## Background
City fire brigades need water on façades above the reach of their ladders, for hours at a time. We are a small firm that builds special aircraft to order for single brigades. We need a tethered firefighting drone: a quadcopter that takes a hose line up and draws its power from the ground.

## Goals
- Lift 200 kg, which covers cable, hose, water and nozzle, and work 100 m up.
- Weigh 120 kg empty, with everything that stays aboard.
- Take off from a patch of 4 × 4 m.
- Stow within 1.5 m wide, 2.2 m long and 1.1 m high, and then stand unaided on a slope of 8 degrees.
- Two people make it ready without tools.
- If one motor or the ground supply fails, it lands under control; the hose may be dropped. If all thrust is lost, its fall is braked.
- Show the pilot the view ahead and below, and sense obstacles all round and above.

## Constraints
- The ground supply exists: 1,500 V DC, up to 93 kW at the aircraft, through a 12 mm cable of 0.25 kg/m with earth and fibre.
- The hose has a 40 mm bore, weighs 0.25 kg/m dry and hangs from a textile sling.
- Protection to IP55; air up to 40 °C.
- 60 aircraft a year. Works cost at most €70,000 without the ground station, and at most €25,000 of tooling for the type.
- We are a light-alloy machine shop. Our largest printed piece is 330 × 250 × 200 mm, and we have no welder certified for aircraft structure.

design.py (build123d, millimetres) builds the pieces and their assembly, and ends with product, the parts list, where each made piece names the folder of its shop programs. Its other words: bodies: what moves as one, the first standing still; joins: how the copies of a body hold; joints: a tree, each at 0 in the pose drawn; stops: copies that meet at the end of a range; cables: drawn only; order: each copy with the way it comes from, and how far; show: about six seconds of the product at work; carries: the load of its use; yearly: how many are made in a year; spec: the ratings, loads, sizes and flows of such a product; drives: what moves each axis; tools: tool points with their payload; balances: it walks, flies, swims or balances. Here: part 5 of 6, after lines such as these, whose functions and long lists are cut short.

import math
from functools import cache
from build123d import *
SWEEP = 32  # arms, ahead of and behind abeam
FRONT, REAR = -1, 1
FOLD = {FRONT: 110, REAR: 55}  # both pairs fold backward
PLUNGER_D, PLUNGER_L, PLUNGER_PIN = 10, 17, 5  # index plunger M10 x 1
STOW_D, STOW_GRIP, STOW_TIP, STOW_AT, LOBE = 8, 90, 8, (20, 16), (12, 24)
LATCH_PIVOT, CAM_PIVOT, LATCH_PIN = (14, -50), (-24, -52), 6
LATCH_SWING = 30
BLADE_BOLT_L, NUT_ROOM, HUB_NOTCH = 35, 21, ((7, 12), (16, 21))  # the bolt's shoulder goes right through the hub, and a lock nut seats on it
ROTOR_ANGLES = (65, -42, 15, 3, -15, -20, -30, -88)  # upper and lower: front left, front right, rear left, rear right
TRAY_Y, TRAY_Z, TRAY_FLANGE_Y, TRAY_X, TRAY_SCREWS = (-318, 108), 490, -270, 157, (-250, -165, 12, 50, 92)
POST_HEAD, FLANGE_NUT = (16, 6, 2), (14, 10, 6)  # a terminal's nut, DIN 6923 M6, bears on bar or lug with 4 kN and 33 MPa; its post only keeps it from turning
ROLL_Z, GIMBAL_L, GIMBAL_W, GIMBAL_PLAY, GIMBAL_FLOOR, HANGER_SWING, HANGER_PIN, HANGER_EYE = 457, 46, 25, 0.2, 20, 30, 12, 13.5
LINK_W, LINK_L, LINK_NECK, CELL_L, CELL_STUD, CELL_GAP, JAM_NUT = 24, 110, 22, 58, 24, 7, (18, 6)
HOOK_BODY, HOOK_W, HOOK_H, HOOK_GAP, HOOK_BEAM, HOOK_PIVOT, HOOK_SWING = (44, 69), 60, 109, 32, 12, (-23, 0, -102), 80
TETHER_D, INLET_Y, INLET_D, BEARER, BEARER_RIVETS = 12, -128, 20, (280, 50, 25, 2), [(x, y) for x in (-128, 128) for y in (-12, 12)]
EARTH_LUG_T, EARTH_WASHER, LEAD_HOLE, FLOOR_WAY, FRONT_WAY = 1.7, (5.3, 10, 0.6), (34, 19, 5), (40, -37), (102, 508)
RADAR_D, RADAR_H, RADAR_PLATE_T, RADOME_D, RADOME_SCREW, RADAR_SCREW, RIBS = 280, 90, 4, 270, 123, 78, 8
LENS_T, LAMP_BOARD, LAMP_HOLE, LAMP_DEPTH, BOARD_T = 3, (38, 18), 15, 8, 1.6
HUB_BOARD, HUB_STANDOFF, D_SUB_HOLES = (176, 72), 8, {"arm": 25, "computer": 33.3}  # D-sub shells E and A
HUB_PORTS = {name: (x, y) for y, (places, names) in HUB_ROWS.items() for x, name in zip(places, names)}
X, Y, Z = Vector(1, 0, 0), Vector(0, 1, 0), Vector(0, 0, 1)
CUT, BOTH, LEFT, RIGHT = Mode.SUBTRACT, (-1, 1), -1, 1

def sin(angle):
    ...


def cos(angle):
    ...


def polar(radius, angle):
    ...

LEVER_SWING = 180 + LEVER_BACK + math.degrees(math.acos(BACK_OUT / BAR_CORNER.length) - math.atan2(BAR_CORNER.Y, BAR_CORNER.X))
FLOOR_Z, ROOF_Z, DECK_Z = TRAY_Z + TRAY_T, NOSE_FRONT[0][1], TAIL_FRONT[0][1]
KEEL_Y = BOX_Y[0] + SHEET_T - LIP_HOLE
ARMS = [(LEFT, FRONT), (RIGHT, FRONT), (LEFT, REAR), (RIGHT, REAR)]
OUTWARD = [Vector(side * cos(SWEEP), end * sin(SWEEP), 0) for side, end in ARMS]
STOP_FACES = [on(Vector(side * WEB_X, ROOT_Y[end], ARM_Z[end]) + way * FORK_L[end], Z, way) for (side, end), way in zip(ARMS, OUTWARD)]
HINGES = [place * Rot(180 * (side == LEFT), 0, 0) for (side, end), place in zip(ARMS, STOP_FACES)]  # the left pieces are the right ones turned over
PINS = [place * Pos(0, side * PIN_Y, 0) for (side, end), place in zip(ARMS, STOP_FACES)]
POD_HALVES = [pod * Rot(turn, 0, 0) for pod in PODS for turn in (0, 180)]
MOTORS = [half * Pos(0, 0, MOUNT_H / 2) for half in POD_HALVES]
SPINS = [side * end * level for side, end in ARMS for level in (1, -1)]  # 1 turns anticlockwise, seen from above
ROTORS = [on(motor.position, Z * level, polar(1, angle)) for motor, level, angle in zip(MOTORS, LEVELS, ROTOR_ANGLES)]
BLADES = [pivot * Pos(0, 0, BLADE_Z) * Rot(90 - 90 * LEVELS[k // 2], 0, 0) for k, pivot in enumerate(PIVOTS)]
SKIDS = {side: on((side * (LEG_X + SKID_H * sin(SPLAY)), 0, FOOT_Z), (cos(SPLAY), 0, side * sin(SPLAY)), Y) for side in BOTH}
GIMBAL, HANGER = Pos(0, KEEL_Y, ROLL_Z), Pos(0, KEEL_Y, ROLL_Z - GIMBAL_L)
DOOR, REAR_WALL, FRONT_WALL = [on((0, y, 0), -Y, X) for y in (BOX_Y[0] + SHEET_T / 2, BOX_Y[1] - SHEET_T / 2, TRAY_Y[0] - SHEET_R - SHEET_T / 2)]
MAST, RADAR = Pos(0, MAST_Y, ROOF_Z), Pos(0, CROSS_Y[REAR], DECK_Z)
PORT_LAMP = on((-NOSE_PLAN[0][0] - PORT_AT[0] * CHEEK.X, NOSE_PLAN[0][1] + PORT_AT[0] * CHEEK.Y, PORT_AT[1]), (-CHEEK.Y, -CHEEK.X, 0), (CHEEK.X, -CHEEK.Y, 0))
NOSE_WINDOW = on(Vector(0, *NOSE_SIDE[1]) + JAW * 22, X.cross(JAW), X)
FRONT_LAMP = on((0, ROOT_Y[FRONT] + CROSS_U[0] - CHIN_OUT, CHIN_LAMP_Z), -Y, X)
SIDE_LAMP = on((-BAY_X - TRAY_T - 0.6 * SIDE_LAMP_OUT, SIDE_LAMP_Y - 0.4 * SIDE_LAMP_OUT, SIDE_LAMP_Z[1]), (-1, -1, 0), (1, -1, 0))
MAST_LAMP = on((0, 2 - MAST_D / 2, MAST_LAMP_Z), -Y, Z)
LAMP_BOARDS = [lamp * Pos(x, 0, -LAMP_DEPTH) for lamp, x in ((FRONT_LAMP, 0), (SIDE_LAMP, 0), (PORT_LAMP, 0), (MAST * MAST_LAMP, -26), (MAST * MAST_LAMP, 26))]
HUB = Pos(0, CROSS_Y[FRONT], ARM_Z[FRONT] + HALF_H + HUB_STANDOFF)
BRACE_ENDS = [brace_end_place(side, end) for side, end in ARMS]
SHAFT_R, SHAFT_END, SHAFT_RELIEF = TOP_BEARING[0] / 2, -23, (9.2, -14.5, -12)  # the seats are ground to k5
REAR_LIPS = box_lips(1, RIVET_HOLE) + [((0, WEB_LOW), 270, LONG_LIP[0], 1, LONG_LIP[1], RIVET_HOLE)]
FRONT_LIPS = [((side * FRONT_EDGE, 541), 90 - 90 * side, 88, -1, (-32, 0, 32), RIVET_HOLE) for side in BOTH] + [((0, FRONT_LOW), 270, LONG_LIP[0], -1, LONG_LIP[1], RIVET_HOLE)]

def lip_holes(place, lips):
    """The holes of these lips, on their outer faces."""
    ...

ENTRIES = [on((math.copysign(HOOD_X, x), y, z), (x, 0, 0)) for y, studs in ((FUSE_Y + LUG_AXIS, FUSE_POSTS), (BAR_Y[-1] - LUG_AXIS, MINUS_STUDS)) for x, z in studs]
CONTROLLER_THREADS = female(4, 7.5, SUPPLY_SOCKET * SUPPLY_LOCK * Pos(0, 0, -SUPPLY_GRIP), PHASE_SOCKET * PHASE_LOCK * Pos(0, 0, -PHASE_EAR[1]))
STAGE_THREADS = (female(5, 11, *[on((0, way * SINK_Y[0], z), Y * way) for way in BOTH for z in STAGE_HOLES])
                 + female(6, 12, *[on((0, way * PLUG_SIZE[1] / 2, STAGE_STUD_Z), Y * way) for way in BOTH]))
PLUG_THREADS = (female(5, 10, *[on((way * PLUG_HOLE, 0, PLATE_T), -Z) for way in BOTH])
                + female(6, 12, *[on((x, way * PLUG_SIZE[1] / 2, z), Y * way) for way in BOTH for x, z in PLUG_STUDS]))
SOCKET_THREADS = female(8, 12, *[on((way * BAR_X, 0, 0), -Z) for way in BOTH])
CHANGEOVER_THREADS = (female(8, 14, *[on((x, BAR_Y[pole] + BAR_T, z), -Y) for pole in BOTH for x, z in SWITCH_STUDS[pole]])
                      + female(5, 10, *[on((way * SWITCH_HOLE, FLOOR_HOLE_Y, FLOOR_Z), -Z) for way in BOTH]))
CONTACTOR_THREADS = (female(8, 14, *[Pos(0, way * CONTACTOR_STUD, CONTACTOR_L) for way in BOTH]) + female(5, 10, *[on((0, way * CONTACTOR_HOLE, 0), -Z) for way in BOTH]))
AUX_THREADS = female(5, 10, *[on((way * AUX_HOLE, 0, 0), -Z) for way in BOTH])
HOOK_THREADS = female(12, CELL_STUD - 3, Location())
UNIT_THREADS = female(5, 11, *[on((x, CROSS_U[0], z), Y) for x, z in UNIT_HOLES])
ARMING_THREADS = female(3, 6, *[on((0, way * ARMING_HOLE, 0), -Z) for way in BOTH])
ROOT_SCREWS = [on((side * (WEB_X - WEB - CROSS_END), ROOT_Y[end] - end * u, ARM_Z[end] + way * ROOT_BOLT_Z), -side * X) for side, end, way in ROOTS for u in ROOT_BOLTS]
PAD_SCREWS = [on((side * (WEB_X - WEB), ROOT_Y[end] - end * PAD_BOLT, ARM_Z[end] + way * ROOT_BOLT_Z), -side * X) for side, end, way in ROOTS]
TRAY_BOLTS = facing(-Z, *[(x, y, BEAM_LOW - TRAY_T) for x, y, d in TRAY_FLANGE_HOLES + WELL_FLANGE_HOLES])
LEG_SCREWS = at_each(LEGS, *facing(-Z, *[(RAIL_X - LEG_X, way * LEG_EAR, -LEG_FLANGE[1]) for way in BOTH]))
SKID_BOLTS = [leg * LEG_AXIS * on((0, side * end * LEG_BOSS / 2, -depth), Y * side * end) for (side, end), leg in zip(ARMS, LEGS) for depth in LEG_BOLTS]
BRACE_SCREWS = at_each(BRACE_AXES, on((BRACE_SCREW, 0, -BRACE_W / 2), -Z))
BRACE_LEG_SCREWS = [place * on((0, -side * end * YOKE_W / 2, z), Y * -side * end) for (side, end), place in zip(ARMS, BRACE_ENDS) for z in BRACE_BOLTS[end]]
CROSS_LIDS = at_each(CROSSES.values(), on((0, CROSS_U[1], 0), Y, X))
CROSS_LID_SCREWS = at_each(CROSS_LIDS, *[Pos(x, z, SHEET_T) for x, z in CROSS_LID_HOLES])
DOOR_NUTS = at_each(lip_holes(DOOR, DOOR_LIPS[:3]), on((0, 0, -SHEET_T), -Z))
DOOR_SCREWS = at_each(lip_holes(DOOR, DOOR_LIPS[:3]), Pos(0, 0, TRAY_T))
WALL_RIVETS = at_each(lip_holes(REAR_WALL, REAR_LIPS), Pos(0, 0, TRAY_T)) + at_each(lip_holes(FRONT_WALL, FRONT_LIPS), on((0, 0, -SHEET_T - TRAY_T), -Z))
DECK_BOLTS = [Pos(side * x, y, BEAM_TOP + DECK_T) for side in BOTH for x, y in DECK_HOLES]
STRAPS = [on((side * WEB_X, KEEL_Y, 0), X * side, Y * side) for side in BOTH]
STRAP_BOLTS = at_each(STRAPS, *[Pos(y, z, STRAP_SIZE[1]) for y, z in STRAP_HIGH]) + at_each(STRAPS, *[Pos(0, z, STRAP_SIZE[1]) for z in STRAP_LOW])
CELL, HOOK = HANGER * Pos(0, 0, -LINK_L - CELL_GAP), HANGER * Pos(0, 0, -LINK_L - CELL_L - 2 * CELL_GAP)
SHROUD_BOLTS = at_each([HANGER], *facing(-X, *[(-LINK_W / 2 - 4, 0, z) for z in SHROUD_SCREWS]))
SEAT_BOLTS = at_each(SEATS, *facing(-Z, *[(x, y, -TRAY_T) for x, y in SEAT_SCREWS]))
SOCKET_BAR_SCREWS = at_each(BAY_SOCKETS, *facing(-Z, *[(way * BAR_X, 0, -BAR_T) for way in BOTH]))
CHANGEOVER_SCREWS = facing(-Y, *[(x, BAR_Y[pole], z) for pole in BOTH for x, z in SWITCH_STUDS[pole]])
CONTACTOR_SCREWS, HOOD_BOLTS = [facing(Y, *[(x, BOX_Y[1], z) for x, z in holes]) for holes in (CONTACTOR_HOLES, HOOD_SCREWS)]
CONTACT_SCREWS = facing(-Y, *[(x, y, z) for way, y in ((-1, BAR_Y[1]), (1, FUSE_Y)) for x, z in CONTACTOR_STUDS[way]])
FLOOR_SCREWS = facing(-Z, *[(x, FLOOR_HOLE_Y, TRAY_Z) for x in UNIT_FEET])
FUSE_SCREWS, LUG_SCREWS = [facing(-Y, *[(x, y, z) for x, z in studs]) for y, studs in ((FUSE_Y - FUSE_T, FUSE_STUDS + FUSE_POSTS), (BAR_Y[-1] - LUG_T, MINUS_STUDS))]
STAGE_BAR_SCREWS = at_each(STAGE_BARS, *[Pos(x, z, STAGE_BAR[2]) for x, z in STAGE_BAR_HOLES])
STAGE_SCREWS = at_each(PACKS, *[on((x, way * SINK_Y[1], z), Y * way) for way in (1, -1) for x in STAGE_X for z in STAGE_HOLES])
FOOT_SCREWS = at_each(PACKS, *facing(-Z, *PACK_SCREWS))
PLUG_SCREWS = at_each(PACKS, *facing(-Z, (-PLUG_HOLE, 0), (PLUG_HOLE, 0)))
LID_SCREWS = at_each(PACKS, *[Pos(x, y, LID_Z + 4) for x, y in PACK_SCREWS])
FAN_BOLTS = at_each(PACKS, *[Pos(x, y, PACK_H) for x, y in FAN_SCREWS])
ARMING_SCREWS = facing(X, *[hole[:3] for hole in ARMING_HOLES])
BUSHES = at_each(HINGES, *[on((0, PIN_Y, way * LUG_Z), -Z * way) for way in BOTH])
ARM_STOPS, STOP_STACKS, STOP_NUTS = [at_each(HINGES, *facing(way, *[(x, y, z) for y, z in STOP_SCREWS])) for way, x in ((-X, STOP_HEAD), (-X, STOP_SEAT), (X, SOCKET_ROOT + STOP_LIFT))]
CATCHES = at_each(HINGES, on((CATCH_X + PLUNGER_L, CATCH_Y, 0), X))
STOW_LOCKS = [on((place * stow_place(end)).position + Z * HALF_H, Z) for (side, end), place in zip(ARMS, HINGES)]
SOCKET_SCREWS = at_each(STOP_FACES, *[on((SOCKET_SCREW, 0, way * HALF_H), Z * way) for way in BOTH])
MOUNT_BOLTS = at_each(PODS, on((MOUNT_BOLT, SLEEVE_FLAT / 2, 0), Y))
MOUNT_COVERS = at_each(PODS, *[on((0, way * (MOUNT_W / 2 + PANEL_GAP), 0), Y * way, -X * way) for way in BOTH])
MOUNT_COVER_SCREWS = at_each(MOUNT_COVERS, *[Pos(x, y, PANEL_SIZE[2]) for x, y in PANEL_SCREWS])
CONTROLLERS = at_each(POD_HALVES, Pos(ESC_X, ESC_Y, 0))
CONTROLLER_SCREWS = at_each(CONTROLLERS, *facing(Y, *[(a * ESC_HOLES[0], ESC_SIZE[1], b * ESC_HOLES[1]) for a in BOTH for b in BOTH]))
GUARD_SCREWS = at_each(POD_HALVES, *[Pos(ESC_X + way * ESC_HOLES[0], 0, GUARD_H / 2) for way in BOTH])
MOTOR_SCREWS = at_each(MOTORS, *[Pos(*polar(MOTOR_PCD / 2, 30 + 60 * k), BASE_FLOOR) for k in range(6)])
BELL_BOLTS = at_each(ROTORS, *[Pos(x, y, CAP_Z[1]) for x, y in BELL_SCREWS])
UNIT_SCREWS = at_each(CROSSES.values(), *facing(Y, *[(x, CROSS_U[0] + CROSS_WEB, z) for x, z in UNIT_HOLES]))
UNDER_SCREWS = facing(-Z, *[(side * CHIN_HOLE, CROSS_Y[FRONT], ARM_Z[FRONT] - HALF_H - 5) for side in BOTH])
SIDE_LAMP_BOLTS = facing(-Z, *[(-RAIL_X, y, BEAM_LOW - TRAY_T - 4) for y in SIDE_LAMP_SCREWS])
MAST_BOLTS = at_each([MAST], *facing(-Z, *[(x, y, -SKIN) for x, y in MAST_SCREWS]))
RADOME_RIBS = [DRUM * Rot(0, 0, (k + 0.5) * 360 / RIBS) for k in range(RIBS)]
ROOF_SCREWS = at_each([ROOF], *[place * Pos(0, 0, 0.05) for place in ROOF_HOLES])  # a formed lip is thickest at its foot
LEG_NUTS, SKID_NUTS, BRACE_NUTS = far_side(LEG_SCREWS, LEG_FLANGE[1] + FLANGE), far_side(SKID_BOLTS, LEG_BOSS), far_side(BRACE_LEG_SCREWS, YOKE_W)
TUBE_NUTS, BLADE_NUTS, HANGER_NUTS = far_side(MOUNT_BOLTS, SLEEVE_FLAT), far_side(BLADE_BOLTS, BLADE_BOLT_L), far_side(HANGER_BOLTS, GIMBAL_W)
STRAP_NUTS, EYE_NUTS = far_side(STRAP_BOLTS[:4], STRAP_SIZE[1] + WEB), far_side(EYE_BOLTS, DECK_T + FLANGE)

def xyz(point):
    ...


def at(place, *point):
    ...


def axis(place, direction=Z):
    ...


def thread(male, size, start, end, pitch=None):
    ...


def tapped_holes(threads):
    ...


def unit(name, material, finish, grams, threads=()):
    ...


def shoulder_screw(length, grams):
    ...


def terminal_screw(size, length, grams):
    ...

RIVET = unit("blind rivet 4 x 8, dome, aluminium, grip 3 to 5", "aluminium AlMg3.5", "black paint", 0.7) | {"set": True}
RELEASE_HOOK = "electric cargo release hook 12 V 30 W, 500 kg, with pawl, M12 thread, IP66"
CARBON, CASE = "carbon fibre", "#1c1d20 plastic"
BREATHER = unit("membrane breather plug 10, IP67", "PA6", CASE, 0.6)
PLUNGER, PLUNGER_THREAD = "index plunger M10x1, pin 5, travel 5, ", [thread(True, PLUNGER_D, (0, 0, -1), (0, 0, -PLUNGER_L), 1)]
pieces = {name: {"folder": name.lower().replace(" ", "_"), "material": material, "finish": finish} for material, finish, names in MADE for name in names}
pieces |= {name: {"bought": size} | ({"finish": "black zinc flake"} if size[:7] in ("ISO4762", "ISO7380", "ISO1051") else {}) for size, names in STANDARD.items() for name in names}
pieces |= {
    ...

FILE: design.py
    "Motor controller": unit("potted motor controller 75 V, 220 A, 400 A peak, sensorless, PWM, CAN, gate enable and switch inputs", "aluminium", "#33363b paint", 610, tapped_holes(CONTROLLER_THREADS)),
    "Circlip": unit("bore circlip DIN 472 47 x 1.75, groove 49.5 x 1.85", "spring steel", "blackened spring steel", 6.5) | {"flexible": True},
    "Shaft nut": unit("bearing lock nut KM4, M20 x 1", "steel", "zinc steel", 19, [thread(False, 20, (0, 0, 0), (0, 0, 6), 1)]),
    "Blade washer": unit("PEEK thrust washer 12.2 x 36 x 1", "PEEK", "#c9b99b plastic", 1.2),

    "Blade spring": unit("disc spring DIN 2093 C, 25 x 12.2 x 0.7, 600 N", "stainless spring steel 301", "stainless steel", 2.05) | {"flexible": True},
    "Blade bolt": shoulder_screw(BLADE_BOLT_L, 53),
    "Hanger bolt": shoulder_screw(GIMBAL_W, 45),
    "Hook body": unit(RELEASE_HOOK, "aluminium and steel", "aluminium", 620, tapped_holes(HOOK_THREADS)),
    "Hook beam": unit(RELEASE_HOOK, "stainless steel 17-4 PH", "stainless steel", 75),
    "Bulkhead rivet": RIVET,
    "Bearer rivet": RIVET,
    "Strap bolt": unit("serrated flange bolt DIN 6921 M6 x 16, 10.9", "alloy steel 10.9", "black zinc flake", 7.5, [thread(True, 6, (0, 0, 0), (0, 0, -16))]),
    "Strap nut": unit("serrated flange nut DIN 6923 M6", "steel", "black zinc flake", 3.3, [thread(False, 6, (0, 0, 0), (0, 0, 6))]),
    "Post nut": unit("flange nut DIN 6923 M6, smooth, class 8", "steel", "zinc steel", 3.3, [thread(False, 6, (0, 0, 0), (0, 0, FLANGE_NUT[2]))]),
    "Terminal cap": unit("silicone terminal cap 24 x 8, for M8", "silicone", "black rubber", 2.3),
    "Hood grommet": unit("membrane grommet 10 for a 5 mm lead, IP67", "rubber EPDM", "black rubber", 0.3),
    "Hood breather": BREATHER,
    "Converter breather": BREATHER,
    "Bridle eye": unit("lifting eye bolt M8 x 20, grade 8, 800 kg", "alloy steel", "black zinc flake", 42, [thread(True, 8, (0, 0, 0), (0, 0, -20))]),
    "Bar screw": terminal_screw(8, 20, 13),
    "Changeover screw": terminal_screw(8, 20, 13),
    "Contact screw": terminal_screw(8, 20, 13),
    "Lug screw": terminal_screw(6, 20, 6.6),
    "Fuse screw": terminal_screw(6, 16, 5.9),
    "Stage bar screw": terminal_screw(6, 16, 5.9),
    "Earth washer": unit("serrated lock washer DIN 6798 A, 5.3", "stainless spring steel 301", "stainless steel", 0.2),
    "Foot pad": unit("half-round rubber buffer strip 24 x 12, 70 long, 60 Shore A", "rubber EPDM", "black rubber", 18),
    "Hood gasket": unit("self-adhesive EPDM foam strip 6 x 3, closed cell", "foam", "black rubber", 2),
    "Edge strip": unit("rubber edge strip for a 3 mm panel", "rubber EPDM", "black rubber", 0.6),
    "Hinge bush": unit("flanged composite bush 20 x 23 x 16.5, flange 30", "mild steel strip with sintered bronze and PTFE lining", "tin-plated steel", 15.8),
    "Hinge circlip": unit("shaft circlip DIN 471 20 x 1.2, groove 19 x 1.3", "stainless spring steel 301", "stainless steel", 1.3) | {"flexible": True},
    "Stop spring": unit("stack of 6 disc springs DIN 2093 A, 12.5 x 6.2 x 0.7, in series, 660 N", "stainless spring steel 301", "stainless steel", 3.1) | {"flexible": True},
    "Stow lock pin": unit("ball lock pin 8 x 90, round handle, stainless, 28 kN double shear", "stainless steel 304", "stainless steel", 47),
    "Safety catch body": unit(PLUNGER + "no rest position", "zinc steel", "zinc steel", 10, PLUNGER_THREAD),
    "Safety catch pin": unit(PLUNGER + "no rest position", "steel pin, blackened, with a pa6 knob", "black plastic", 10),
    "Wave washer": unit("wave spring washer for bearing 6004, 41.6 x 35 x 0.5, 75 N", "spring steel", "bright steel", 1.6) | {"flexible": True},
    "Supply plug": unit("sealed keyed angle plug, two 10 mm contacts of 300 A and 8 signal pins, screw lock, IP67", "PBT and copper", CASE, 60),
    "Phase plug": unit("sealed keyed plug, three 8 mm contacts of 250 A, 400 A for 30 s, screw lock, IP67", "PBT and copper", CASE, 55),
    "Latch pin": unit("headed hinge pin 6 g6, 65 grip, grooved for an E-clip, hardened", "stainless steel 420", "stainless steel", 16),
    "Pack pad": unit("self-adhesive EPDM foam strip 20 x 6, 50 long", "foam", "black rubber", 1),
    "Thumb screw": unit("knurled thumb screw M5 x 16, with collar and locking patch, head 20 x 11.5", "stainless steel 303", "stainless steel", 16,
                        [thread(True, 5, (0, 0, 0), (0, 0, -16))]),
    "Standoff": unit("brass board standoff M3, 8 high", "brass", "brass", 1.8,
                     [thread(True, 3, (0, 0, 0), (0, 0, -6)), thread(False, 3, (0, 0, HUB_STANDOFF), (0, 0, 2))]),
    "Lock sensor": unit("Hall switch 5 V, 6 x 22, open collector", "brass", "nickel", 4),
    "Catch sensor": unit("inductive proximity switch 12 V, 4 x 25, flush, 1.5 mm, IP67", "stainless steel", "stainless steel", 2),
    "Antenna": unit("helical antenna 34 x 51 for RTK GNSS and the 2.4 GHz link, two coax sockets", "ABS", CASE, 40),
    "Converter stage": unit("potted isolated DC-DC power module 1500 V to 75 V, 15 kW, fused, with inhibit input, input bleeder and 12 V fan output", "aluminium", "aluminium", 2750, tapped_holes(STAGE_THREADS)),
    "Converter plug": unit("blind-mate power plug, 75 V 600 A, 1500 V 50 A, earth, CAN and first-break pilots, with lip seal, IP67", "PBT and copper", CASE, 275, tapped_holes(PLUG_THREADS)),
    "Bay socket": unit("blind-mate power socket, 75 V 600 A, 1500 V 50 A, earth, CAN and first-break pilots, finger-safe, floating, potted, IP67", "PBT and copper", CASE, 235, tapped_holes(SOCKET_THREADS)),
    "Fan": unit("sealed 120 mm fan 12 V 17 W, 220 m3/h, 25 deep, IP55", "pbt, glass-filled", "black plastic", 220),
    "Battery": unit("lithium battery pack 18S 66.6 V 45 Ah, 25 C, 40 C for 10 s, with fuse, protection board, thermistors, enable contact and finger-safe socket", "aluminium and lithium cells", "#4a515b paint", 18000),
    "Battery changeover": unit("sealed battery plug with ideal-diode switch 75 V 1500 A, fuse 1250 A, charger 20 A and face gasket", "PBT and copper", CASE, 800, tapped_holes(CHANGEOVER_THREADS)),
    "Contactor": unit("sealed DC contactor 100 V, 600 A, 1000 A for 60 s, coil 12 V 2 W, 1 s on-delay, with mirror contact", "PA6 and copper", CASE, 430, tapped_holes(CONTACTOR_THREADS)),
    "Precharge unit": unit("potted precharge relay 100 V 20 A with fused 4.7 ohm resistor, coil 12 V 0.3 W", "aluminium", "aluminium", 50),
    "Motor fuse": unit("bolt-down fuse 80 V 250 A, M6, 51 between holes", "copper and PA6", CASE, 16),
    "Stop receiver": unit("potted radio emergency stop receiver 12 V 1 W, two latching relays, with aerial", "PC", CASE, 60),
    "Avionics supply": unit("potted DC-DC converter 75 V to 12 V, 120 W, with input fuse", "aluminium", "aluminium", 110, tapped_holes(AUX_THREADS)),
    "Lead grommet": unit("oblong rubber grommet 34 x 19, for an 8 mm panel", "rubber EPDM", "black rubber", 2),
    "Fan grommet": unit("sealing grommet 12 with two holes for 3 mm leads, IP67", "rubber EPDM", "black rubber", 0.6),
    "Entry grommet": unit("membrane grommet 20 for an 11 mm lead, IP67", "rubber EPDM", "black rubber", 1.1),
    "Tray grommet": unit("oblong rubber grommet 34 x 19, for a 2 mm panel", "rubber EPDM", "black rubber", 0.9),
    "Lamp grommet": unit("rubber grommet 9, for an 8 mm panel", "rubber EPDM", "black rubber", 0.4),
    "Tether inlet": unit("sealed tether inlet 1500 V 70 A, with earth, fibre, first-break pilots and flying leads, M20 x 1.5, IP67", "aluminium", CASE, 115, [thread(True, INLET_D, (0, 0, 0), (0, 0, 13), 1.5)]),
    "Inlet nut": unit("lock nut M20 x 1.5, 26 across flats", "brass", "nickel", 13, [thread(False, INLET_D, (0, 0, 0), (0, 0, 6), 1.5)]),
    "Breakaway plug": unit("breakaway tether plug 1500 V 70 A, finger-safe, parts at 800 N, with pilots, aramid grip and bend restrictor, IP67", "aluminium", CASE, 140),
    "Earth lug": unit("bare ring terminal 6 mm2, M5", "copper, tinned", "tin", 2.2),
    "Cable lug": unit("tubular cable lug 25 mm2, M6", "copper", "tin", 12),
    "Arming switch": unit("sealed rotary arming switch, two poles, 12 V 2 A", "PA6", "#c0281e plastic", 30, tapped_holes(ARMING_THREADS)),
    "Flight computer": unit("sealed flight computer 12 V 15 W, two supply inputs, with three IMUs, barometer, RTK receiver, radio, fibre port and two camera ports", "aluminium", "#33363b paint", 450, tapped_holes(UNIT_THREADS)),
    "Parachute": unit("rocket-drawn parachute, 31 m2, for 180 kg, with its own cell, attitude sensor and trigger", "nylon in a composite box", "#4a515b plastic", 4250, tapped_holes(UNIT_THREADS)),
    "Radar": unit("rotating phased-array obstacle radar 12 V 18 W, CAN", "PC", CASE, 620),
    "Laser scanner": unit("360 degree laser scanner 12 V 4 W", "PC", CASE, 170),
    "Pilot camera": unit("pilot's camera module 12 V 2 W", "aluminium", CASE, 28),
    "Down camera": unit("sealed downward camera 12 V 3 W", "aluminium", CASE, 110),
    "Altimeter": unit("radar altimeter 12 V 2 W, CAN", "PC", CASE, 85),
    "Load cell": unit("in-line tension load cell 10 kN, M12 studs", "stainless steel", "stainless steel", 400,
                      [thread(True, 12, (0, 0, 0), (0, 0, CELL_STUD)), thread(True, 12, (0, 0, -CELL_L), (0, 0, -CELL_L - CELL_STUD))]),
    "Load cell amplifier": unit("potted load cell amplifier 12 V, CAN", "PC", CASE, 55),
    "Status lamp": unit("stick-on LED status lamp 12 V 0.2 W, blue", "PC", "#39c4ff plastic", 2),
    "Tether plug": unit("tether plug 1500 V 70 A, with earth, fibre and first-break pilots", "aluminium", CASE, 190),
}
pieces["Motor shaft"]["threads"] = [thread(True, 20, (0, 0, SHAFT_END), (0, 0, SHAFT_RELIEF[1]), 1)]
pieces["Latch clip"] |= {"finish": "stainless steel", "flexible": True}


# Bodies and joints
def copies(piece, count=1, group=0):
    """The names of one group of a piece's copies."""
    return [f"{piece}-{group * count + k + 1}" for k in range(count)]


def one(piece, index=0):
    return f"{piece}-{index + 1}"


def each(index, **counts):
    return [name for piece, count in counts.items() for name in copies(piece.replace("_", " "), count, index)]


CORNERS = ["front left", "front right", "rear left", "rear right"]
ARM_NAMES, FRAME_NAMES, LEVER_NAMES, CATCH_NAMES, STOW_NAMES = [[f"{corner} {part}" for corner in CORNERS] for part in ("arm", "latch", "lever", "catch", "stow lock")]
ROTOR_NAMES = [f"{corner} {level} rotor" for corner in CORNERS for level in ("upper", "lower")]
BLADE_NAMES = [f"{rotor[:-6]} blade {k}" for rotor in ROTOR_NAMES for k in (1, 2)]
FORKS, TUBES = [copies(f"Front {piece}", 2) + copies(f"Rear {piece}", 2) for piece in ("fork", "tube")]
SHOE_COPIES = copies("Skid shoe", 2) + copies("Heel shoe", 2)
BLADE_COPIES = [one("CCW blade" if SPINS[k // 2] > 0 else "CW blade", 2 * SPINS[:k // 2].count(SPINS[k // 2]) + k % 2) for k in range(16)]
HANGER_COPIES = each(0, Hanger_link=1, Hanger_shroud=1, Camera_pod=1, Shroud_screw=2, Load_cell=1, Jam_nut=2, Load_cell_amplifier=1, Down_camera=1, Hook_body=1)

bodies = {"airframe": ["Left beam-1", "Right beam-1"], "gimbal": each(0, Gimbal_block=1, Hanger_bolt=2, Hanger_nut=2), "hanger": HANGER_COPIES, "hook": ["Hook beam-1"]}
joints, stops, drives, joins = [], [], [], []


def hinge(name, parent, place, direction, **more):
    joints.append({"name": name, "type": "hinge", "on": parent, "moves": name, "at": xyz(place), "axis": xyz(direction), **more})


def locking_pin(name, parent, place, travel, pin, holder, **more):
    """A pin that is drawn out of its hole along the place's z."""
    bodies[name] = [pin]
    joints.append({"name": name, "type": "slide", "on": parent, "moves": name, "at": xyz(place.position), "axis": xyz(axis(place)), "range": [0, travel], "holds_by": [pin, holder], **more})


hinge("gimbal", "airframe", GIMBAL.position, Y, range=[-HANGER_SWING, HANGER_SWING], holds_by="load")
hinge("hanger", "gimbal", HANGER.position, X, range=[-HANGER_SWING, HANGER_SWING], holds_by="load")
hinge("hook", "hanger", at(HOOK, *HOOK_PIVOT), Y, range=[0, HOOK_SWING], holds_by=["Hook beam-1", "Hook body-1"])
stops += [{"joint": name, "at": way * HANGER_SWING, "between": ["Gimbal block-1", other]} for name, other in (("gimbal", "Keel plate-1"), ("hanger", "Hanger link-1")) for way in BOTH]

# To fold an arm, each rotor is turned across it and both blades are laid inboard. The motors start only when all four lock sensors see a closed arm, and all four catch sensors a catch that is home.
HEADINGS = [math.degrees(math.atan2(way.Y, way.X)) + 2 * side * (end == FRONT) for (side, end), way in zip(ARMS, OUTWARD)]  # the front blades' tips lie beside the stow pins
STOWED = {name: round(SPINS[m] * (HEADINGS[m // 2] + 90 - ROTOR_ANGLES[m]) % 360) for m, name in enumerate(ROTOR_NAMES)}
STOWED_BLADES = {name: 90 - 180 * (k % 2) for k, name in enumerate(BLADE_NAMES)}
LEVER_OPEN, STOW_OUT = round(LEVER_SWING, 1), STOW_GRIP + STOW_TIP + 2

for a, (side, end) in enumerate(ARMS):
    arm, latch, lever, place = ARM_NAMES[a], FRAME_NAMES[a], LEVER_NAMES[a], HINGES[a]
    stop_screws = copies("Stop screw", 2, a)
    bodies[arm] = [TUBES[a], one("Pin screw, thread lock", a), *copies("Socket screw, thread lock", 2, a), *stop_screws] + each(
        a, Arm_socket=1, Lead_guide=1, Catch_sensor=1, Stop_spring=2, Stop_nut=2, Hinge_pin=1, Hinge_circlip=1, Motor_mount=1, Mount_bolt=1, Tube_nut=1, Mount_cover=2, Mount_cover_screw=8,
        Controller_saddle=2, Lead_grommet=2, Motor_controller=2, Supply_plug=2, Phase_plug=2, Supply_plug_screw=2, Phase_plug_screw=2, Controller_screw=8, Controller_guard=2, Guard_screw=4,
        Motor_base=2, Motor_screw=12, Stator=2, Main_bearing_outer=2, Tail_bearing_outer=2, Wave_washer=2, Circlip=2)
    bodies[latch], bodies[lever] = each(a, Latch_frame=1, Latch_pin=2, Latch_clip=2), each(a, Latch_lever=1, Lock_magnet=1, Safety_catch_body=1)
    freed = {CATCH_NAMES[a]: PLUNGER_PIN, lever: LEVER_OPEN, latch: LATCH_SWING}
    # The latch holds an arm open, and the stow lock holds it folded.
    hinge(arm, "airframe", PINS[a].position, axis(place), range=[0, FOLD[end]], holds_by=[one("Latch lever", a), FORKS[a]], after=freed | STOWED | STOWED_BLADES | {STOW_NAMES[a]: STOW_OUT})
    # Frame and lever swing freely only when open: shut, the stop springs hold the lever past centre, and the catch pins it to the socket.
    hinge(latch, arm, at(place, *LATCH_PIVOT), axis(place), range=[0, LATCH_SWING], after={CATCH_NAMES[a]: PLUNGER_PIN, lever: LEVER_OPEN}, holds_by="hand")
    hinge(lever, latch, at(place, *CAM_PIVOT), -axis(place), range=[0, LEVER_OPEN], after={CATCH_NAMES[a]: PLUNGER_PIN}, holds_by=each(a, Safety_catch_pin=1, Arm_socket=1))
    locking_pin(CATCH_NAMES[a], lever, CATCHES[a], PLUNGER_PIN, *each(a, Safety_catch_pin=1, Safety_catch_body=1))
    locking_pin(STOW_NAMES[a], "airframe", STOW_LOCKS[a], STOW_OUT, one("Stow lock pin", a), FORKS[a], comes_out=True, after=STOWED | STOWED_BLADES)
    stops += [{"joint": arm, "at": angle, "between": [name, FORKS[a]]} for angle, name in ((0, stop_screws[0]), (FOLD[end], one("Arm socket", a)))]
    stops += [{"joint": latch, "at": 0, "between": [one("Latch frame", a), FORKS[a]]}, {"joint": latch, "at": LATCH_SWING, "between": each(a, Latch_frame=1, Arm_socket=1)}]
    stops += [{"joint": lever, "at": 0, "between": [one("Latch lever", a), FORKS[a]]}, {"joint": lever, "at": LEVER_OPEN, "between": each(a, Latch_lever=1, Latch_frame=1)}]
    joins += [[TUBES[a], other, "glue"] for other in each(a, Arm_socket=1, Motor_mount=1, Controller_saddle=2)] + [[name, one("Arm socket", a), "glue"] for name in each(a, Lead_guide=1, Catch_sensor=1)]
    joins += [[name, FORKS[a], "press"] for name in each(a, Root_dowel=2, Hinge_bush=2)] + [[*each(a, Hinge_circlip=1, Hinge_pin=1), "snap"]]
    joins += [[*each(k, Latch_clip=1, Latch_pin=1), "snap"] for k in (2 * a, 2 * a + 1)]
    joins += [[name, one("Controller saddle", 2 * a), "glue"] for name in copies("Lead grommet", 2, a)]
    joins += [[*each(a, Lock_magnet=1, Latch_lever=1), "glue"], [one("Lock sensor", a), FORKS[a], "glue"]]
    joins += [[SHOE_COPIES[a], other, "glue"] for other in (("Left skid-1", "Right skid-1")[a % 2], one("Foot pad", a))] + [[one("Edge strip", a), ("Left beam-1", "Right beam-1")[a % 2], "glue"]]

for m, rotor in enumerate(ROTOR_NAMES):
    bodies[rotor] = each(m, Motor_shaft=1, Main_bearing_inner=1, Tail_bearing_inner=1, Bearing_spacer=1, Shaft_nut=1, Rotor_cap=1, Flux_ring=1, Magnet_ring=1,
                         Bell_screw=2, Blade_hub=1, Blade_clamp=1, Hub_screw=4, Blade_spring=2, Blade_washer=4, Blade_bolt=2, Blade_nut=2)
    hinge(rotor, ARM_NAMES[m // 2], ROTORS[m].position, Z * SPINS[m])
    drives.append({"joint": rotor, "by": each(m, Stator=1, Magnet_ring=1), "rated": 50, "peak": 90, "speed": 14400})
    joins += [[one(first, m), one(second, m), how] for first, second, how in (
        ("Main bearing outer", "Motor base", "press"), ("Supply plug", "Motor controller", "press"), ("Phase plug", "Motor controller", "press"), ("Main bearing inner", "Motor shaft", "press"),
        ("Tail bearing inner", "Motor shaft", "press"), ("Stator", "Motor base", "glue"), ("Magnet ring", "Flux ring", "glue"), ("Flux ring", "Rotor cap", "glue"))]

for k, blade in enumerate(BLADE_NAMES):
    bodies[blade] = [BLADE_COPIES[k]]
    hinge(blade, ROTOR_NAMES[k // 2], BLADES[k].position, Z, range=[-90, 90], holds_by=[one("Blade washer", 2 * k), BLADE_COPIES[k]])
    stops += [{"joint": blade, "at": way * 90, "between": [BLADE_COPIES[k], one("Blade hub", k // 2)]} for way in BOTH]

joins += [[f"{first}-1", f"{second}-1", "glue"] for first, second in (
    ("Left cheek", "Nose centre"), ("Right cheek", "Nose centre"), ("Pilot camera", "Nose centre"), ("Camera window", "Nose centre"), ("Port lens", "Left cheek"),
    ("Mast lens", "Sensor mast"), ("Scanner window", "Sensor mast"), ("Mast cap", "Scanner window"), ("Front lens", "Chin housing"), ("Altimeter", "Chin housing"),
    ("Side lens", "Side lamp housing"), ("Status lamp", "Side lamp housing"), ("Camera pod", "Hanger shroud"), ("Down camera", "Camera pod"), ("Load cell amplifier", "Hanger shroud"),
    ("Lamp grommet", "Left beam"), ("Left hood", "Right hood"), ("Hood gasket", "Left hood"), ("Hood gasket", "Right hood"), ("Tray grommet", "Converter tray"), ("Stop receiver", "Cross member"),
    ("Left hood", "Rear bulkhead"), ("Right hood", "Rear bulkhead"), ("Hood floor", "Left hood"), ("Hood floor", "Right hood"), ("Hood grommet", "Right hood"), ("Hood breather", "Left hood"),
    ("Precharge unit", "Rear bulkhead"))]
joins += [[one("Terminal cap", k), ("Minus bar-1", "Plus bar-1")[k % 2], "glue"] for k in range(4)]
joins += [["Status lamp-2", "Leg socket-1", "glue"], ["Status lamp-3", "Nose centre-1", "glue"], ["Lamp grommet-2", "Left beam-1", "glue"]] + [[*pair, "glue"] for k in range(2) for pair in (each(k, Antenna=1, Antenna_post=1), each(k, Fan_grommet=1, Converter_top=1))]
joins += [[one("Radome rib", k), one("Radome half", 2 * k // RIBS), "glue"] for k in range(RIBS)]
joins += [[one("Pack pad", k), one("Converter seat", k // 2) if k < 4 else "Battery tray-1", "glue"] for k in range(8)]
joins += [["Tray grommet-2", "Front bulkhead-1", "glue"], ["Breakaway plug-1", "Tether inlet-1", "press"]] + [[name, "Bay door-1", "press"] for name in copies("Door nut", len(DOOR_NUTS))]
joins += [[one(piece, k), ("Left hood-1", "Right hood-1")[k % 2], how] for piece, how in (("Post nut", "press"), ("Entry grommet", "glue")) for k in range(16)]
for p in range(2):  # every seam of a converter's case is bedded in polyurethane sealant
    sinks = copies("Converter sink", 2, p)
    joins += [[*sinks, "glue"], [*each(p, Converter_plug=1, Converter_foot=1), "glue"]] + [[sink, plate, "glue"] for sink in sinks for plate in each(p, Converter_foot=1, Converter_top=1)]
    joins += [[*each(p, Converter_breather=1, Converter_top=1), "glue"]]


# Order of assembly
def put(names, direction=None, travel=0, **more):
    return {"put": [names] if isinstance(names, str) else names, **({"from": xyz(direction), "travel": travel} if travel else {}), **more}


def drive(piece, places, travel, count=0, group=0, then=()):
    """Steps that put copies in along their own axes, after further moves if they lie deep; those that point the same way share a step."""
    ways = {}
    for k in range(group * count, (group + 1) * count or len(places)):
        ways.setdefault(tuple(xyz(axis(places[k]))), []).append(one(piece, k))
    return [put(names, path=[xyz(Vector(way) * travel), *map(xyz, then)]) if then else put(names, way, travel) for way, names in ways.items()]


def aside(name, steps, direction, travel, **more):
    """A group that is built on the bench and then fitted."""
    return [{"group": name, "steps": steps}, put("@" + name, direction, travel, **more)]


def motor_steps(m):
    out = axis(MOTORS[m])
    return aside(f"motor {m + 1}", [
        put(one("Motor base", m)), put(each(m, Main_bearing_outer=1, Main_bearing_inner=1), out, 25), put(one("Circlip", m), out, 10), put(one("Motor shaft", m), out, 75),
        put(one("Bearing spacer", m), -out, 60), put(one("Wave washer", m), -out, 25), put(each(m, Tail_bearing_outer=1, Tail_bearing_inner=1), -out, 25), put(one("Shaft nut", m), -out, 12),
        put(one("Stator", m), out, 70)], out, 30) + drive("Motor screw", MOTOR_SCREWS, 80, 6, m) + aside(f"bell {m + 1}", [
            put(one("Flux ring", m)), put(one("Magnet ring", m), out, 40), put(one("Rotor cap", m), out, 10)], out, 100) + drive("Bell screw", BELL_BOLTS, 45, 2, m)


def propeller_steps(m):
    """A propeller is built on the bench, and goes on as one."""
    out = axis(MOTORS[m])
    washers = copies("Blade washer", 4, m)
    steps = [put(one("Blade hub", m)), put(copies("Blade spring", 2, m), out, 25), put(washers[::2], out, 25), put(BLADE_COPIES[2 * m:2 * m + 2], out, 50),
             put(washers[1::2], out, 10), put(one("Blade clamp", m), out, 10), put(copies("Blade bolt", 2, m), out, 55), put(copies("Blade nut", 2, m), -out, 20)]
    return [*aside(f"propeller {m + 1}", steps, out, 55), put(copies("Hub screw", 4, m), out, 55)]


def arm_steps(a):
    out, back, motors = OUTWARD[a], axis(HINGES[a], Y), (2 * a, 2 * a + 1)
    socket = [put(one("Arm socket", a)), put(one("Lead guide", a), out, 125), put(copies("Stop spring", 2, a), -out, 15), *drive("Stop screw", ARM_STOPS, 45, 2, a),
              *drive("Stop nut", STOP_NUTS, 15, 2, a), put(one("Catch sensor", a), out, 45)]
    steps = [put(TUBES[a]), put(copies("Controller saddle", 2, a), out, 260), put(copies("Lead grommet", 2, a), -out, 15), *aside(f"socket {a + 1}", socket, -out, 100),
             put(one("Motor mount", a), out, 100), *drive("Socket screw, thread lock", SOCKET_SCREWS, 20, 2, a), *drive("Mount bolt", MOUNT_BOLTS, 85, 1, a),
             *drive("Tube nut", TUBE_NUTS, 15, 1, a), *drive("Mount cover", MOUNT_COVERS, 10, 2, a), *drive("Mount cover screw", MOUNT_COVER_SCREWS, 10, 8, a),
             *motor_steps(motors[0]), *motor_steps(motors[1])]
    for m in motors:
        side = axis(CONTROLLERS[m], Y)
        steps += [*aside(f"controller {m + 1}", [put(one("Motor controller", m)), put(one("Supply plug", m), -side, 30), put(one("Supply plug screw", m), -side, 50)], side, 90),
                  put(one("Phase plug", m), path=[xyz(out * 18), xyz(axis(POD_HALVES[m]) * 35)]), put(one("Phase plug screw", m), axis(POD_HALVES[m]), 20)]
    steps += [*drive("Controller screw", CONTROLLER_SCREWS, 20, 8, a), *[put(one("Controller guard", m), axis(POD_HALVES[m]), 70) for m in motors],
              *drive("Guard screw", GUARD_SCREWS, 12, 4, a)]
    lever, opened = [put(one("Latch lever", a)), put(one("Lock magnet", a), back, 10)], {"at": xyz(at(HINGES[a], *CAM_PIVOT)), "axis": xyz(-axis(HINGES[a])), "angle": 90}
    return [*aside(f"arm {a + 1}", steps, out, 60), put(one("Hinge pin", a), Z, 100), put(one("Hinge circlip", a), -Z, 10), put(one("Pin screw, thread lock", a), back, 15),
            put(one("Latch frame", a), -back, 30), put(one("Latch pin", 2 * a), Z, 72), put(one("Latch clip", 2 * a), -back, 12),
            *aside(f"lever {a + 1}", lever, -back, 30, turn=opened), put(one("Latch pin", 2 * a + 1), Z, 72), put(one("Latch clip", 2 * a + 1), -back, 12),
            put(each(a, Safety_catch_body=1, Safety_catch_pin=1), out, 25), put(one("Stow lock pin", a), Z, STOW_OUT)]


def skid_steps(side):
    skid, corners, up = "Left skid-1" if side == LEFT else "Right skid-1", [a for a in range(4) if ARMS[a][0] == side], axis(SKIDS[side], Y)
    steps = [put(skid), *[put(SHOE_COPIES[a], axis(SKIDS[side], (ARMS[a][1] * 0.4, -1, 0)).normalized(), 30) for a in corners],
             put([one("Foot pad", a) for a in corners], -up, 15), put([one("Leg socket", a) for a in corners], up, 70)]
    steps += [step for a in corners for step in drive("Skid bolt", SKID_BOLTS, 60, 2, a) + drive("Skid nut", SKID_NUTS, 15, 2, a)]
    return [{"group": skid[:-2].lower(), "steps": steps}, put("@" + skid[:-2].lower(), path=[xyz(Z * -5), xyz(X * side * 120)])]


def brace_steps(end):
    first, brace = 1 + end, "Front brace-1" if end == FRONT else "Rear brace-1"
    down = -(axis(BRACE_ENDS[first]) + axis(BRACE_ENDS[first + 1])).normalized()
    steps = [put(brace), put(f"{brace[:-2]} end-1", -X, 40), put(f"{brace[:-2]} end-2", X, 40), *drive("Brace screw, thread lock", BRACE_SCREWS, 12, 2, first // 2)]
    return [{"group": brace[:-2].lower(), "steps": steps}, put("@" + brace[:-2].lower(), path=[xyz(down * 130), xyz(Y * end * 200)])]


def converter_steps(p):
    lid = [put(one("Converter lid", p)), put(copies("Fan", 2, p), -Z, 60), *drive("Fan screw", FAN_BOLTS, 15, 4, p)]
    core = [put(one("Converter plug", p)), put(one("Stage bar", 2 * p), Y, 10), put(copies("Converter stage", 3, p), -Y, 60), put(one("Stage bar", 2 * p + 1), -Y, 10),
            *drive("Stage bar screw", STAGE_BAR_SCREWS, 20, 10, p)]
    return aside(f"converter {p + 1}", [
        *core, put(one("Converter sink", 2 * p), Y, 50), put(one("Converter sink", 2 * p + 1), -Y, 50), *drive("Stage screw", STAGE_SCREWS, 45, 12, p),
        put(one("Converter foot", p), -Z, 20), *drive("Foot screw, thread lock", FOOT_SCREWS, 15, 4, p), *drive("Plug screw, thread lock", PLUG_SCREWS, 12, 2, p),
        put(one("Converter top", p), Z, 10), put(each(p, Fan_grommet=1, Converter_breather=1), Z, 10), *aside(f"lid {p + 1}", lid, Z, 10),
        *drive("Lid screw", LID_SCREWS, 70, 4, p)], Z, 300)


def rivet_steps(lips, first):
    """A step for the rivets of each lip."""
    steps = []
    for start, angle, length, way, holes, d in lips:
        steps.append(put([one("Bulkhead rivet", first + k) for k in range(len(holes))], axis(WALL_RIVETS[first]), 12))
        first += len(holes)
    return steps


(*SIDE_RIVETS, DECK_RIVETS, FLOOR_RIVETS), FRONT_RIVETS = rivet_steps(REAR_LIPS, 0), rivet_steps(FRONT_LIPS, len(lip_holes(REAR_WALL, REAR_LIPS)))


def tray_steps():
    hood = [put("Left hood-1"), put("Right hood-1", X, 10), put(copies("Post nut", 16), -Y, 90), *drive("Entry grommet", ENTRIES, 10), put(["Hood grommet-1", "Hood breather-1"], Z, 10)]
    bulkhead = [put("Rear bulkhead-1"), *aside("hood", hood, -Y, 30), *drive("Hood screw", HOOD_BOLTS, 15), put(copies("Contactor", 2), -Y, 100),
                *drive("Contactor screw", CONTACTOR_SCREWS, 12), put("Precharge unit-1", -Y, 100)]
    bus = [put("Plus bar-1"), put(copies("Bay socket", 2), Z, 10), put("Minus bar-1", -Z, 10), *drive("Bar screw", SOCKET_BAR_SCREWS, 20), put(copies("Terminal cap", 4), -Z, 12)]
    return aside("converter tray", [
        put("Converter tray-1"), put("Tray grommet-1", Z, 10), put("Tether bearer-1", -Z, 10), put(copies("Bearer rivet", 4), Z, 12), put("Tether inlet-1", -Z, 55), put("Inlet nut-1", Z, 28),
        put("Front bulkhead-1", -Y, 25), *FRONT_RIVETS, put("Tray grommet-2", -Y, 10),
        put(copies("Converter seat", 2), Z, 140), *drive("Seat screw", SEAT_BOLTS, 15), put(copies("Pack pad", 4), Z, 10), *aside("bus", bus, Z, 140), put(copies("Bay socket screw", 4), Z, 20),
        *aside("bulkhead", bulkhead, Y, 110), *SIDE_RIVETS, FLOOR_RIVETS, put(["Battery changeover-1", *copies("Avionics supply", 2)], Y, 90),
        *drive("Floor screw, thread lock", FLOOR_SCREWS, 12), *drive("Changeover screw", CHANGEOVER_SCREWS, 95, then=[Z * 250]), put("Fuse bar-1", -Y, 30),
        *drive("Contact screw", CONTACT_SCREWS, 70, then=[Z * 250])], -Z, 300)

def box_steps():
    """The motors' leads are bolted on and fused, and the door closes the middle bay."""
    lugs = copies("Cable lug", 16)
    door = [put("Bay door-1"), *drive("Door nut", DOOR_NUTS, 5)]
    return [put("Bay deck-1", Z, 10), *drive("Bay deck screw", DECK_BOLTS, 12), DECK_RIVETS, put(copies("Bridle eye", 2), Z, 25), *drive("Eye nut", EYE_NUTS, 14, then=[Y * -120]),
            put(lugs[8:], -Y, 70), *drive("Lug screw", LUG_SCREWS, 95, then=[Z * 250]), put(lugs[:8], -Y, 40), put(copies("Motor fuse", 8), -Y, 30),
            *drive("Fuse screw", FUSE_SCREWS, 70, then=[Z * 250]), put("Hood floor-1", path=[[0, -71, 0], [0, 0, 300]]), put("Hood gasket-1", path=[[0, -30, 0], [0, 0, 300]]),
            {"group": "door", "steps": door}, put("@door", path=[[0, -30, 0], [0, 0, 300]]), *drive("Door screw", DOOR_SCREWS, 12),
            put("Keel plate-1", -Z, 20), put(copies("Keel screw, thread lock", 4), Z, 20), put("Earth washer-1", Z, 25), put("Earth lug-1", Z, 25), put("Earth screw-1", Z, 30),
            *drive("Keel strap", STRAPS, 10), *drive("Strap bolt", STRAP_BOLTS, 20), *drive("Strap nut", STRAP_NUTS, 16, then=[Y * -120])]


def hanger_steps():
    """Link, load cell and hook are screwed together and locked before the shroud slides over them."""
    shroud = [put("Hanger shroud-1"), put("Camera pod-1", -X, 40), put("Down camera-1", -Z, 50), put("Load cell amplifier-1", path=[[-50, 0, 0], [0, 0, 140]])]
    stalk = [put("Load cell-1"), put("Jam nut-1", Z, 26), put("Jam nut-2", -Z, 26), put("Hanger link-1", Z, 20), put(["Hook body-1", "Hook beam-1"], -Z, 20), *aside("shroud", shroud, Z, 280),
             *drive("Shroud screw", SHROUD_BOLTS, 85), put("Gimbal block-1", Z, 30), put("Hanger bolt-2", X, 45), put("Hanger nut-2", -X, 20)]
    return [*aside("stalk", stalk, -Z, 40), put("Hanger bolt-1", -Y, 45), put("Hanger nut-1", Y, 20)]


def lamp_steps(lens, place, *boards):
    out = axis(place)
    return [put([one("Lamp board", k) for k in boards], out, 15), put([name for k in boards for name in copies("Lamp screw", 2, k)], out, 20), put(f"{lens}-1", out, 8)]


order = [put("Cross member-1"), put("Left beam-1", -X, 40), put(copies("Lamp grommet", 2), path=[[0, 0, 12], [40, 0, 0]]), put("Cross member-2", X, 200), put("Right beam-1", X, 40)]
order += [put(one("Edge strip", a), side * X, 10) for a, (side, end) in enumerate(ARMS)]
for a, (side, end) in enumerate(ARMS):
    bushes = [put(one("Hinge bush", k), path=[xyz(axis(BUSHES[k]) * 17), xyz(OUTWARD[a] * 45)]) for k in (2 * a, 2 * a + 1)]
    order += aside(f"fork {a + 1}", [put(FORKS[a]), *bushes, put(copies("Root dowel", 2, a), -side * X, 15), put(one("Lock sensor", a), -axis(HINGES[a], Y), 25)], side * X, 20)
order += [
    *[step for a, (side, end) in enumerate(ARMS) for step in drive("Root screw", ROOT_SCREWS, 45, 4, a, then=[Y * -end * 80, Z * 200])],
    *drive("Pad screw, thread lock", PAD_SCREWS, 50, then=[Z * 200]),
    *tray_steps(),
    *aside("battery tray", [put("Battery tray-1"), put(copies("Pack pad", 4, 1), Z, 10), put("Arming switch-1", -X, 10), *drive("Switch screw", ARMING_SCREWS, 10)], -Z, 20),
    *drive("Tray screw, thread lock", TRAY_BOLTS, 10),
    *box_steps(),
    *skid_steps(LEFT), *skid_steps(RIGHT), *drive("Leg screw", LEG_SCREWS, 35), put("Status lamp-2", -Y, 10),
    *[step for a, (side, end) in enumerate(ARMS) for step in drive("Leg nut", LEG_NUTS, 14, 2, a, then=[X * -side * 40, Z * 200])],
    *brace_steps(FRONT), *brace_steps(REAR), *drive("Brace leg screw", BRACE_LEG_SCREWS, 55), *drive("Brace nut", BRACE_NUTS, 12), *hanger_steps(),
    *[step for a in range(4) for step in arm_steps(a)],
    put("Flight computer-1", -Y, 20), put("Parachute-1", Y, 20), *drive("Unit screw", UNIT_SCREWS, 70, then=[Z * 200]), put("Stop receiver-1", -Y, 10),
    *drive("Cross lid", CROSS_LIDS, 5, then=[Z * 200]), *drive("Cross lid screw", CROSS_LID_SCREWS, 12),
    put(copies("Standoff", 4), Z, 10), put("Hub board-1", Z, 10), put(copies("Board screw", 4), Z, 10),
    *aside("chin", [put("Chin housing-1"), put("Altimeter-1", Z, 110), *lamp_steps("Front lens", FRONT_LAMP, 0)], -Y, 80), *drive("Chin screw", UNDER_SCREWS, 12),
    *aside("side lamp", [put("Side lamp housing-1"), *lamp_steps("Side lens", SIDE_LAMP, 1), put("Status lamp-1", -X, 10)], (-X - Y).normalized(), 60), *drive("Side lamp screw", SIDE_LAMP_BOLTS, 100),
    *aside("nose", [
        put("Nose centre-1"), put("Pilot camera-1", axis(NOSE_WINDOW), 30), put("Camera window-1", axis(NOSE_WINDOW), 8), put("Status lamp-3", axis(NOSE_WINDOW), 8),
        *aside("mast", [put("Sensor mast-1"), *lamp_steps("Mast lens", MAST * MAST_LAMP, 3, 4), put("Laser scanner-1", Z, 35), put(copies("Scanner screw", 2), Z, 45),
                        put("Scanner window-1", Z, 20), put("Mast cap-1", Z, 10)], Z, 10), *drive("Mast screw", MAST_BOLTS, 15),
        put("Right cheek-1", X, 60), *aside("left cheek", [put("Left cheek-1"), *lamp_steps("Port lens", PORT_LAMP, 2)], -X, 60),
        put("Port cover-1", axis(PORT_LAMP), 8), put(copies("Port screw", 4), axis(PORT_LAMP), 10)], -Y, 200), put(copies("Nose screw", 4), Z, 70),
    put(copies("Antenna post", 2), Z, 10), put(copies("Post screw", 4), Z, 15), put(copies("Antenna", 2), Z, 10),
    put(["Left tail cover-1", "Right tail cover-1"], Z, 170), put(copies("Rail cover", 4), Z, 50), put(copies("Cover screw", 10), Z, 45),
    put("Radar plate-1", Z, 10), put(copies("Deck screw", 4), Z, 55), put("Radar-1", Z, 10), put(copies("Radome half", 2), Z, 95),
    put(copies("Radar screw", 3) + copies("Radome screw", 4), Z, 100),
    *[put(one("Radome rib", k), axis(place, X), 10) for k, place in enumerate(RADOME_RIBS)], put("Radar roof-1", Z, 12), *drive("Roof screw", ROOF_SCREWS, 12),
    *converter_steps(0), *converter_steps(1), put("Battery-1", Z, 440), put(copies("Thumb screw", 6), Z, 20), put("Breakaway plug-1", -Z, 50), put("Tether plug-1", Z, 50),
    *[step for m in range(8) for step in propeller_steps(m)],
]


# Cables
# 1500 V DC, 49 A in hover and 65 A at most: from the ground station up the tether's two 6 mm2 cores, through the breakaway plug and the inlet to both bay sockets; three fused stages in each converter.
#   Its earth core goes to the converters' cases and to the earth screw, whose serrated washer and thread bond tray and keel; serrated bolts and the straps bond the beams.
#   Its fibre goes on to the flight computer with commands and video; the radio link, through the two antennas, stands by.
# Interlock, 24 V, 20 mA: from the ground station on a pilot pair of the tether, through the first-break pilots of tether plug, breakaway plug, inlet and both bay sockets,
#   and the inhibit input of every stage. When it opens the stages stop within 0.1 ms, so no contact parts under load (4 ms later at 5 m/s); the ground station opens its
#   contactor and discharges the cable, and the LOOP line tells the flight computer. With a converter out, the 1500 V can't be switched on.
# 75 V DC, 910 A in hover and 1200 A at most from the converters: by their stage bars and sockets onto the bus bars. The battery joins through the changeover, which also
#   keeps it charged; it adds up to 1250 A for peaks. If the tether fails the hook drops the hose, and the bare aircraft lands on 260 A.
#   Two contactors side by side part the plus bar from the fuse bar, and the precharge unit bridges them for the first second. Each motor controller (220 A, 400 A peak)
#   has its own 250 A fuse, a red and a black 25 mm2 lead, a 300 A supply plug, and a phase plug (250 A, 400 A peak) with three 16 mm2 leads to its stator. No brakes, no encoders.
# Stop: each contactor's coil is fed through a pole of the arming switch and a relay of the stop receiver. The ground station's stop button cuts the 1500 V and trips both
#   relays by radio; the pilot's stop button and the parachute's trigger trip them too. The drives are then dead on tether and on battery.
#   Either coil line also feeds RUN, the gate enable of all eight controllers and the coil of the precharge relay, so the motors stop even if a contactor has welded.
#   Each contactor's mirror contact goes to the flight computer: a weld bars the next start, and if one drops out in flight the hook lets go, which leaves the other 260 A.
# 12 V DC, 4.3 A, and 2.5 A more as the hook opens: from two avionics supplies, ahead of the contactors, to the hub board. Each feeds the flight computer and one contactor by itself, and both feed the other
#   branches through ideal diodes of 10 milliohms; every branch has its own fuse: radar, scanner, altimeter, amplifier, hook, stop receiver, each lamp, and the charger of the parachute's cell.
#   The computer feeds its two cameras, the hub's transistor switches the lamps, and each converter's middle stage feeds its two fans.
# 5 V DC, 0.1 A: from the hub's regulator, through a resistor each, to the four lock sensors. Each catch sensor is fed and read by the nearer controller of its arm.
# Signals: each controller is commanded on a PWM line of its own, and reports it on one CAN bus; sensors, converters and changeover share a second. Both run at 125 kbit/s.
#   An arm's three leads end in one plug. No plug fits another socket of the hub, but for those of like pins: the lamps, the CAN sensors, and the two supplies.
RED, BLACK_LEAD, ORANGE = "red rubber", "black rubber", "orange rubber"
DC_D, PHASE_D, SIGNAL_D, THIN_D, BEND = 11, 8.5, 4, 3, 3.15
CHANNEL_X, WEB_LANE, FORK_LANES, TUBE_LANE, PLUG_LANE, WALL_LANE, PAIR_Z, SIGNAL_Z, FLOOR_LANE_Z = (152.5, 164), 171.7, (3, 15), 10, 8, 25.8, 6, 14.5, 634
SLACK_X, SLACK_L, SLACK_R, SLACK_TURNS, SLACK_STEPS = 32, 420, 20, 2, 28
HOOK_SLACK = (72, -33, -70)  # the hook's lead hangs in a bow inside the shroud, so the hanger can swing both ways at once
COMPUTER_ASIDE = 26  # the computer's two leads arch aslant, which gives their bends room
cables = []


def lead(d, finish, *runs, bend=BEND):
    """A cable through the corners of its runs, each (body, points), with every corner rounded."""
    corners = [(body, Vector(point)) for body, points in runs for point in points]
    ways = [(b - a).normalized() for (_, a), (_, b) in zip(corners, corners[1:])]
    through = [(*corners[0], ways[0])]
    for (body, point), before, after in zip(corners[1:], ways, ways[1:]):
        reach = bend * d * math.tan(math.acos(min(before.dot(after), 1)) / 2)
        through += [(body, point - before * reach, before), (body, point + after * reach, after)] if reach > 1 else [(body, point, after)]
    through.append((*corners[-1], ways[-1]))
    through = [here for here, ahead in zip(through, through[1:]) if (here[1] - ahead[1]).length > 2] + through[-1:]
    cables.append({"d": d, "finish": finish, "through": [[body, [round(v, 1) for v in point], xyz(way)] for body, point, way in through]})


def wire(d, *points, finish=BLACK_LEAD, bend=BEND):
    lead(d, finish, ("airframe", points), bend=bend)


def in_fork(a, x, lane, z):
    """A point of a hinge: x outward from the stop face, the lane toward the pin, z upward."""
    return at(STOP_FACES[a], x, ARMS[a][0] * lane, z)


def slack(a, start, seat, end):
    """Loose turns in an arm's tube, between two lanes: like a spring they give the 85 that a fold draws out, and take it back. seat: the lead's angle among the others."""
    points = []
    for share in (k / SLACK_STEPS for k in range(SLACK_STEPS + 1)):
        lane, z = start if share < 0.5 else end
        radius, angle, spread = math.hypot(lane, z), math.degrees(math.atan2(z, lane)), sin(min(90, 360 * share, 360 * (1 - share))) ** 2
        twist = SLACK_TURNS * (360 * share - math.degrees(sin(360 * share)))
        points.append(in_fork(a, SLACK_X + SLACK_L * share, *polar(radius + (SLACK_R - radius) * spread, angle + ((seat - angle + 180) % 360 - 180) * spread + twist)))
    return points


def at_beam(a, x, lane, z):
    """Where a fork's lane, drawn on inboard, lies x from the aircraft's middle."""
    return in_fork(a, (x - abs(in_fork(a, 0, lane, z).X)) / cos(SWEEP), lane, z)


def from_hub(port, y, z, shift=0):
    """Up from a socket of the hub, along to y, and down to a height; shift: the lead's place along a wide plug."""
    start = at(HUB, *HUB_PORTS[port], BOARD_T) + X * shift
    top = 760 if HUB_PORTS[port][1] == 9 else 752
    return [start, (start.X, start.Y, top), (start.X, y, top), (start.X, y, z)]


def to_hub(port):
    start = at(HUB, *HUB_PORTS[port], BOARD_T)
    return [(start.X, start.Y, 755), start]


def along_web(port, side, enter, z, shift=0):
    """From the hub into a side beam, and aft along its web at a height."""
    y = -331 if HUB_PORTS[port][1] == 9 else -338
    return [*from_hub(port, y, enter, shift), (side * WEB_LANE, y, enter), (side * WEB_LANE, -280, enter), (side * WEB_LANE, -180, z)]


def down_web(side, z, y):
    """Behind the keel's strap, down to the beam's lower flange, and inboard under the motors' leads."""
    return [(side * WEB_LANE, y - 70, z), (side * WEB_LANE, y - 25, FLOOR_LANE_Z), (side * WEB_LANE, y, FLOOR_LANE_Z)]


def into_tray(lane):
    """Through the front bulkhead's grommet."""
    x = FRONT_WAY[0] + 5.5 * lane
    return [(x, -352, 570), (x, -352, FRONT_WAY[1]), (x, -300, FRONT_WAY[1])]


def to_hanger(lane):
    """Along the tray's floor, down through its grommet, and in a loose bow into the shroud."""
    x, y, z = FRONT_WAY[0] + 5.5 * lane, FLOOR_WAY[1] + 5 * (lane - 1), FLOOR_Z + 6
    return [*into_tray(lane), (x, -270, z), (x, y, z), (FLOOR_WAY[0] - 6, y, z), (FLOOR_WAY[0] - 6, y, TRAY_Z - 22)], [at(HANGER, 62, y - KEEL_Y, 10), at(HANGER, 36, y - KEEL_Y, -36)]


def from_computer(y, z):
    """Out of its right side, and aft under the cross member."""
    x = 93 + 6 * (y < -465)
    return [(66, y, z), (x, y, z), (x, y, 621), (x, -352, 621)]


def lamp_back(k, depth):
    return [at(LAMP_BOARDS[k], 0, -5, z) for z in (0, -depth)]
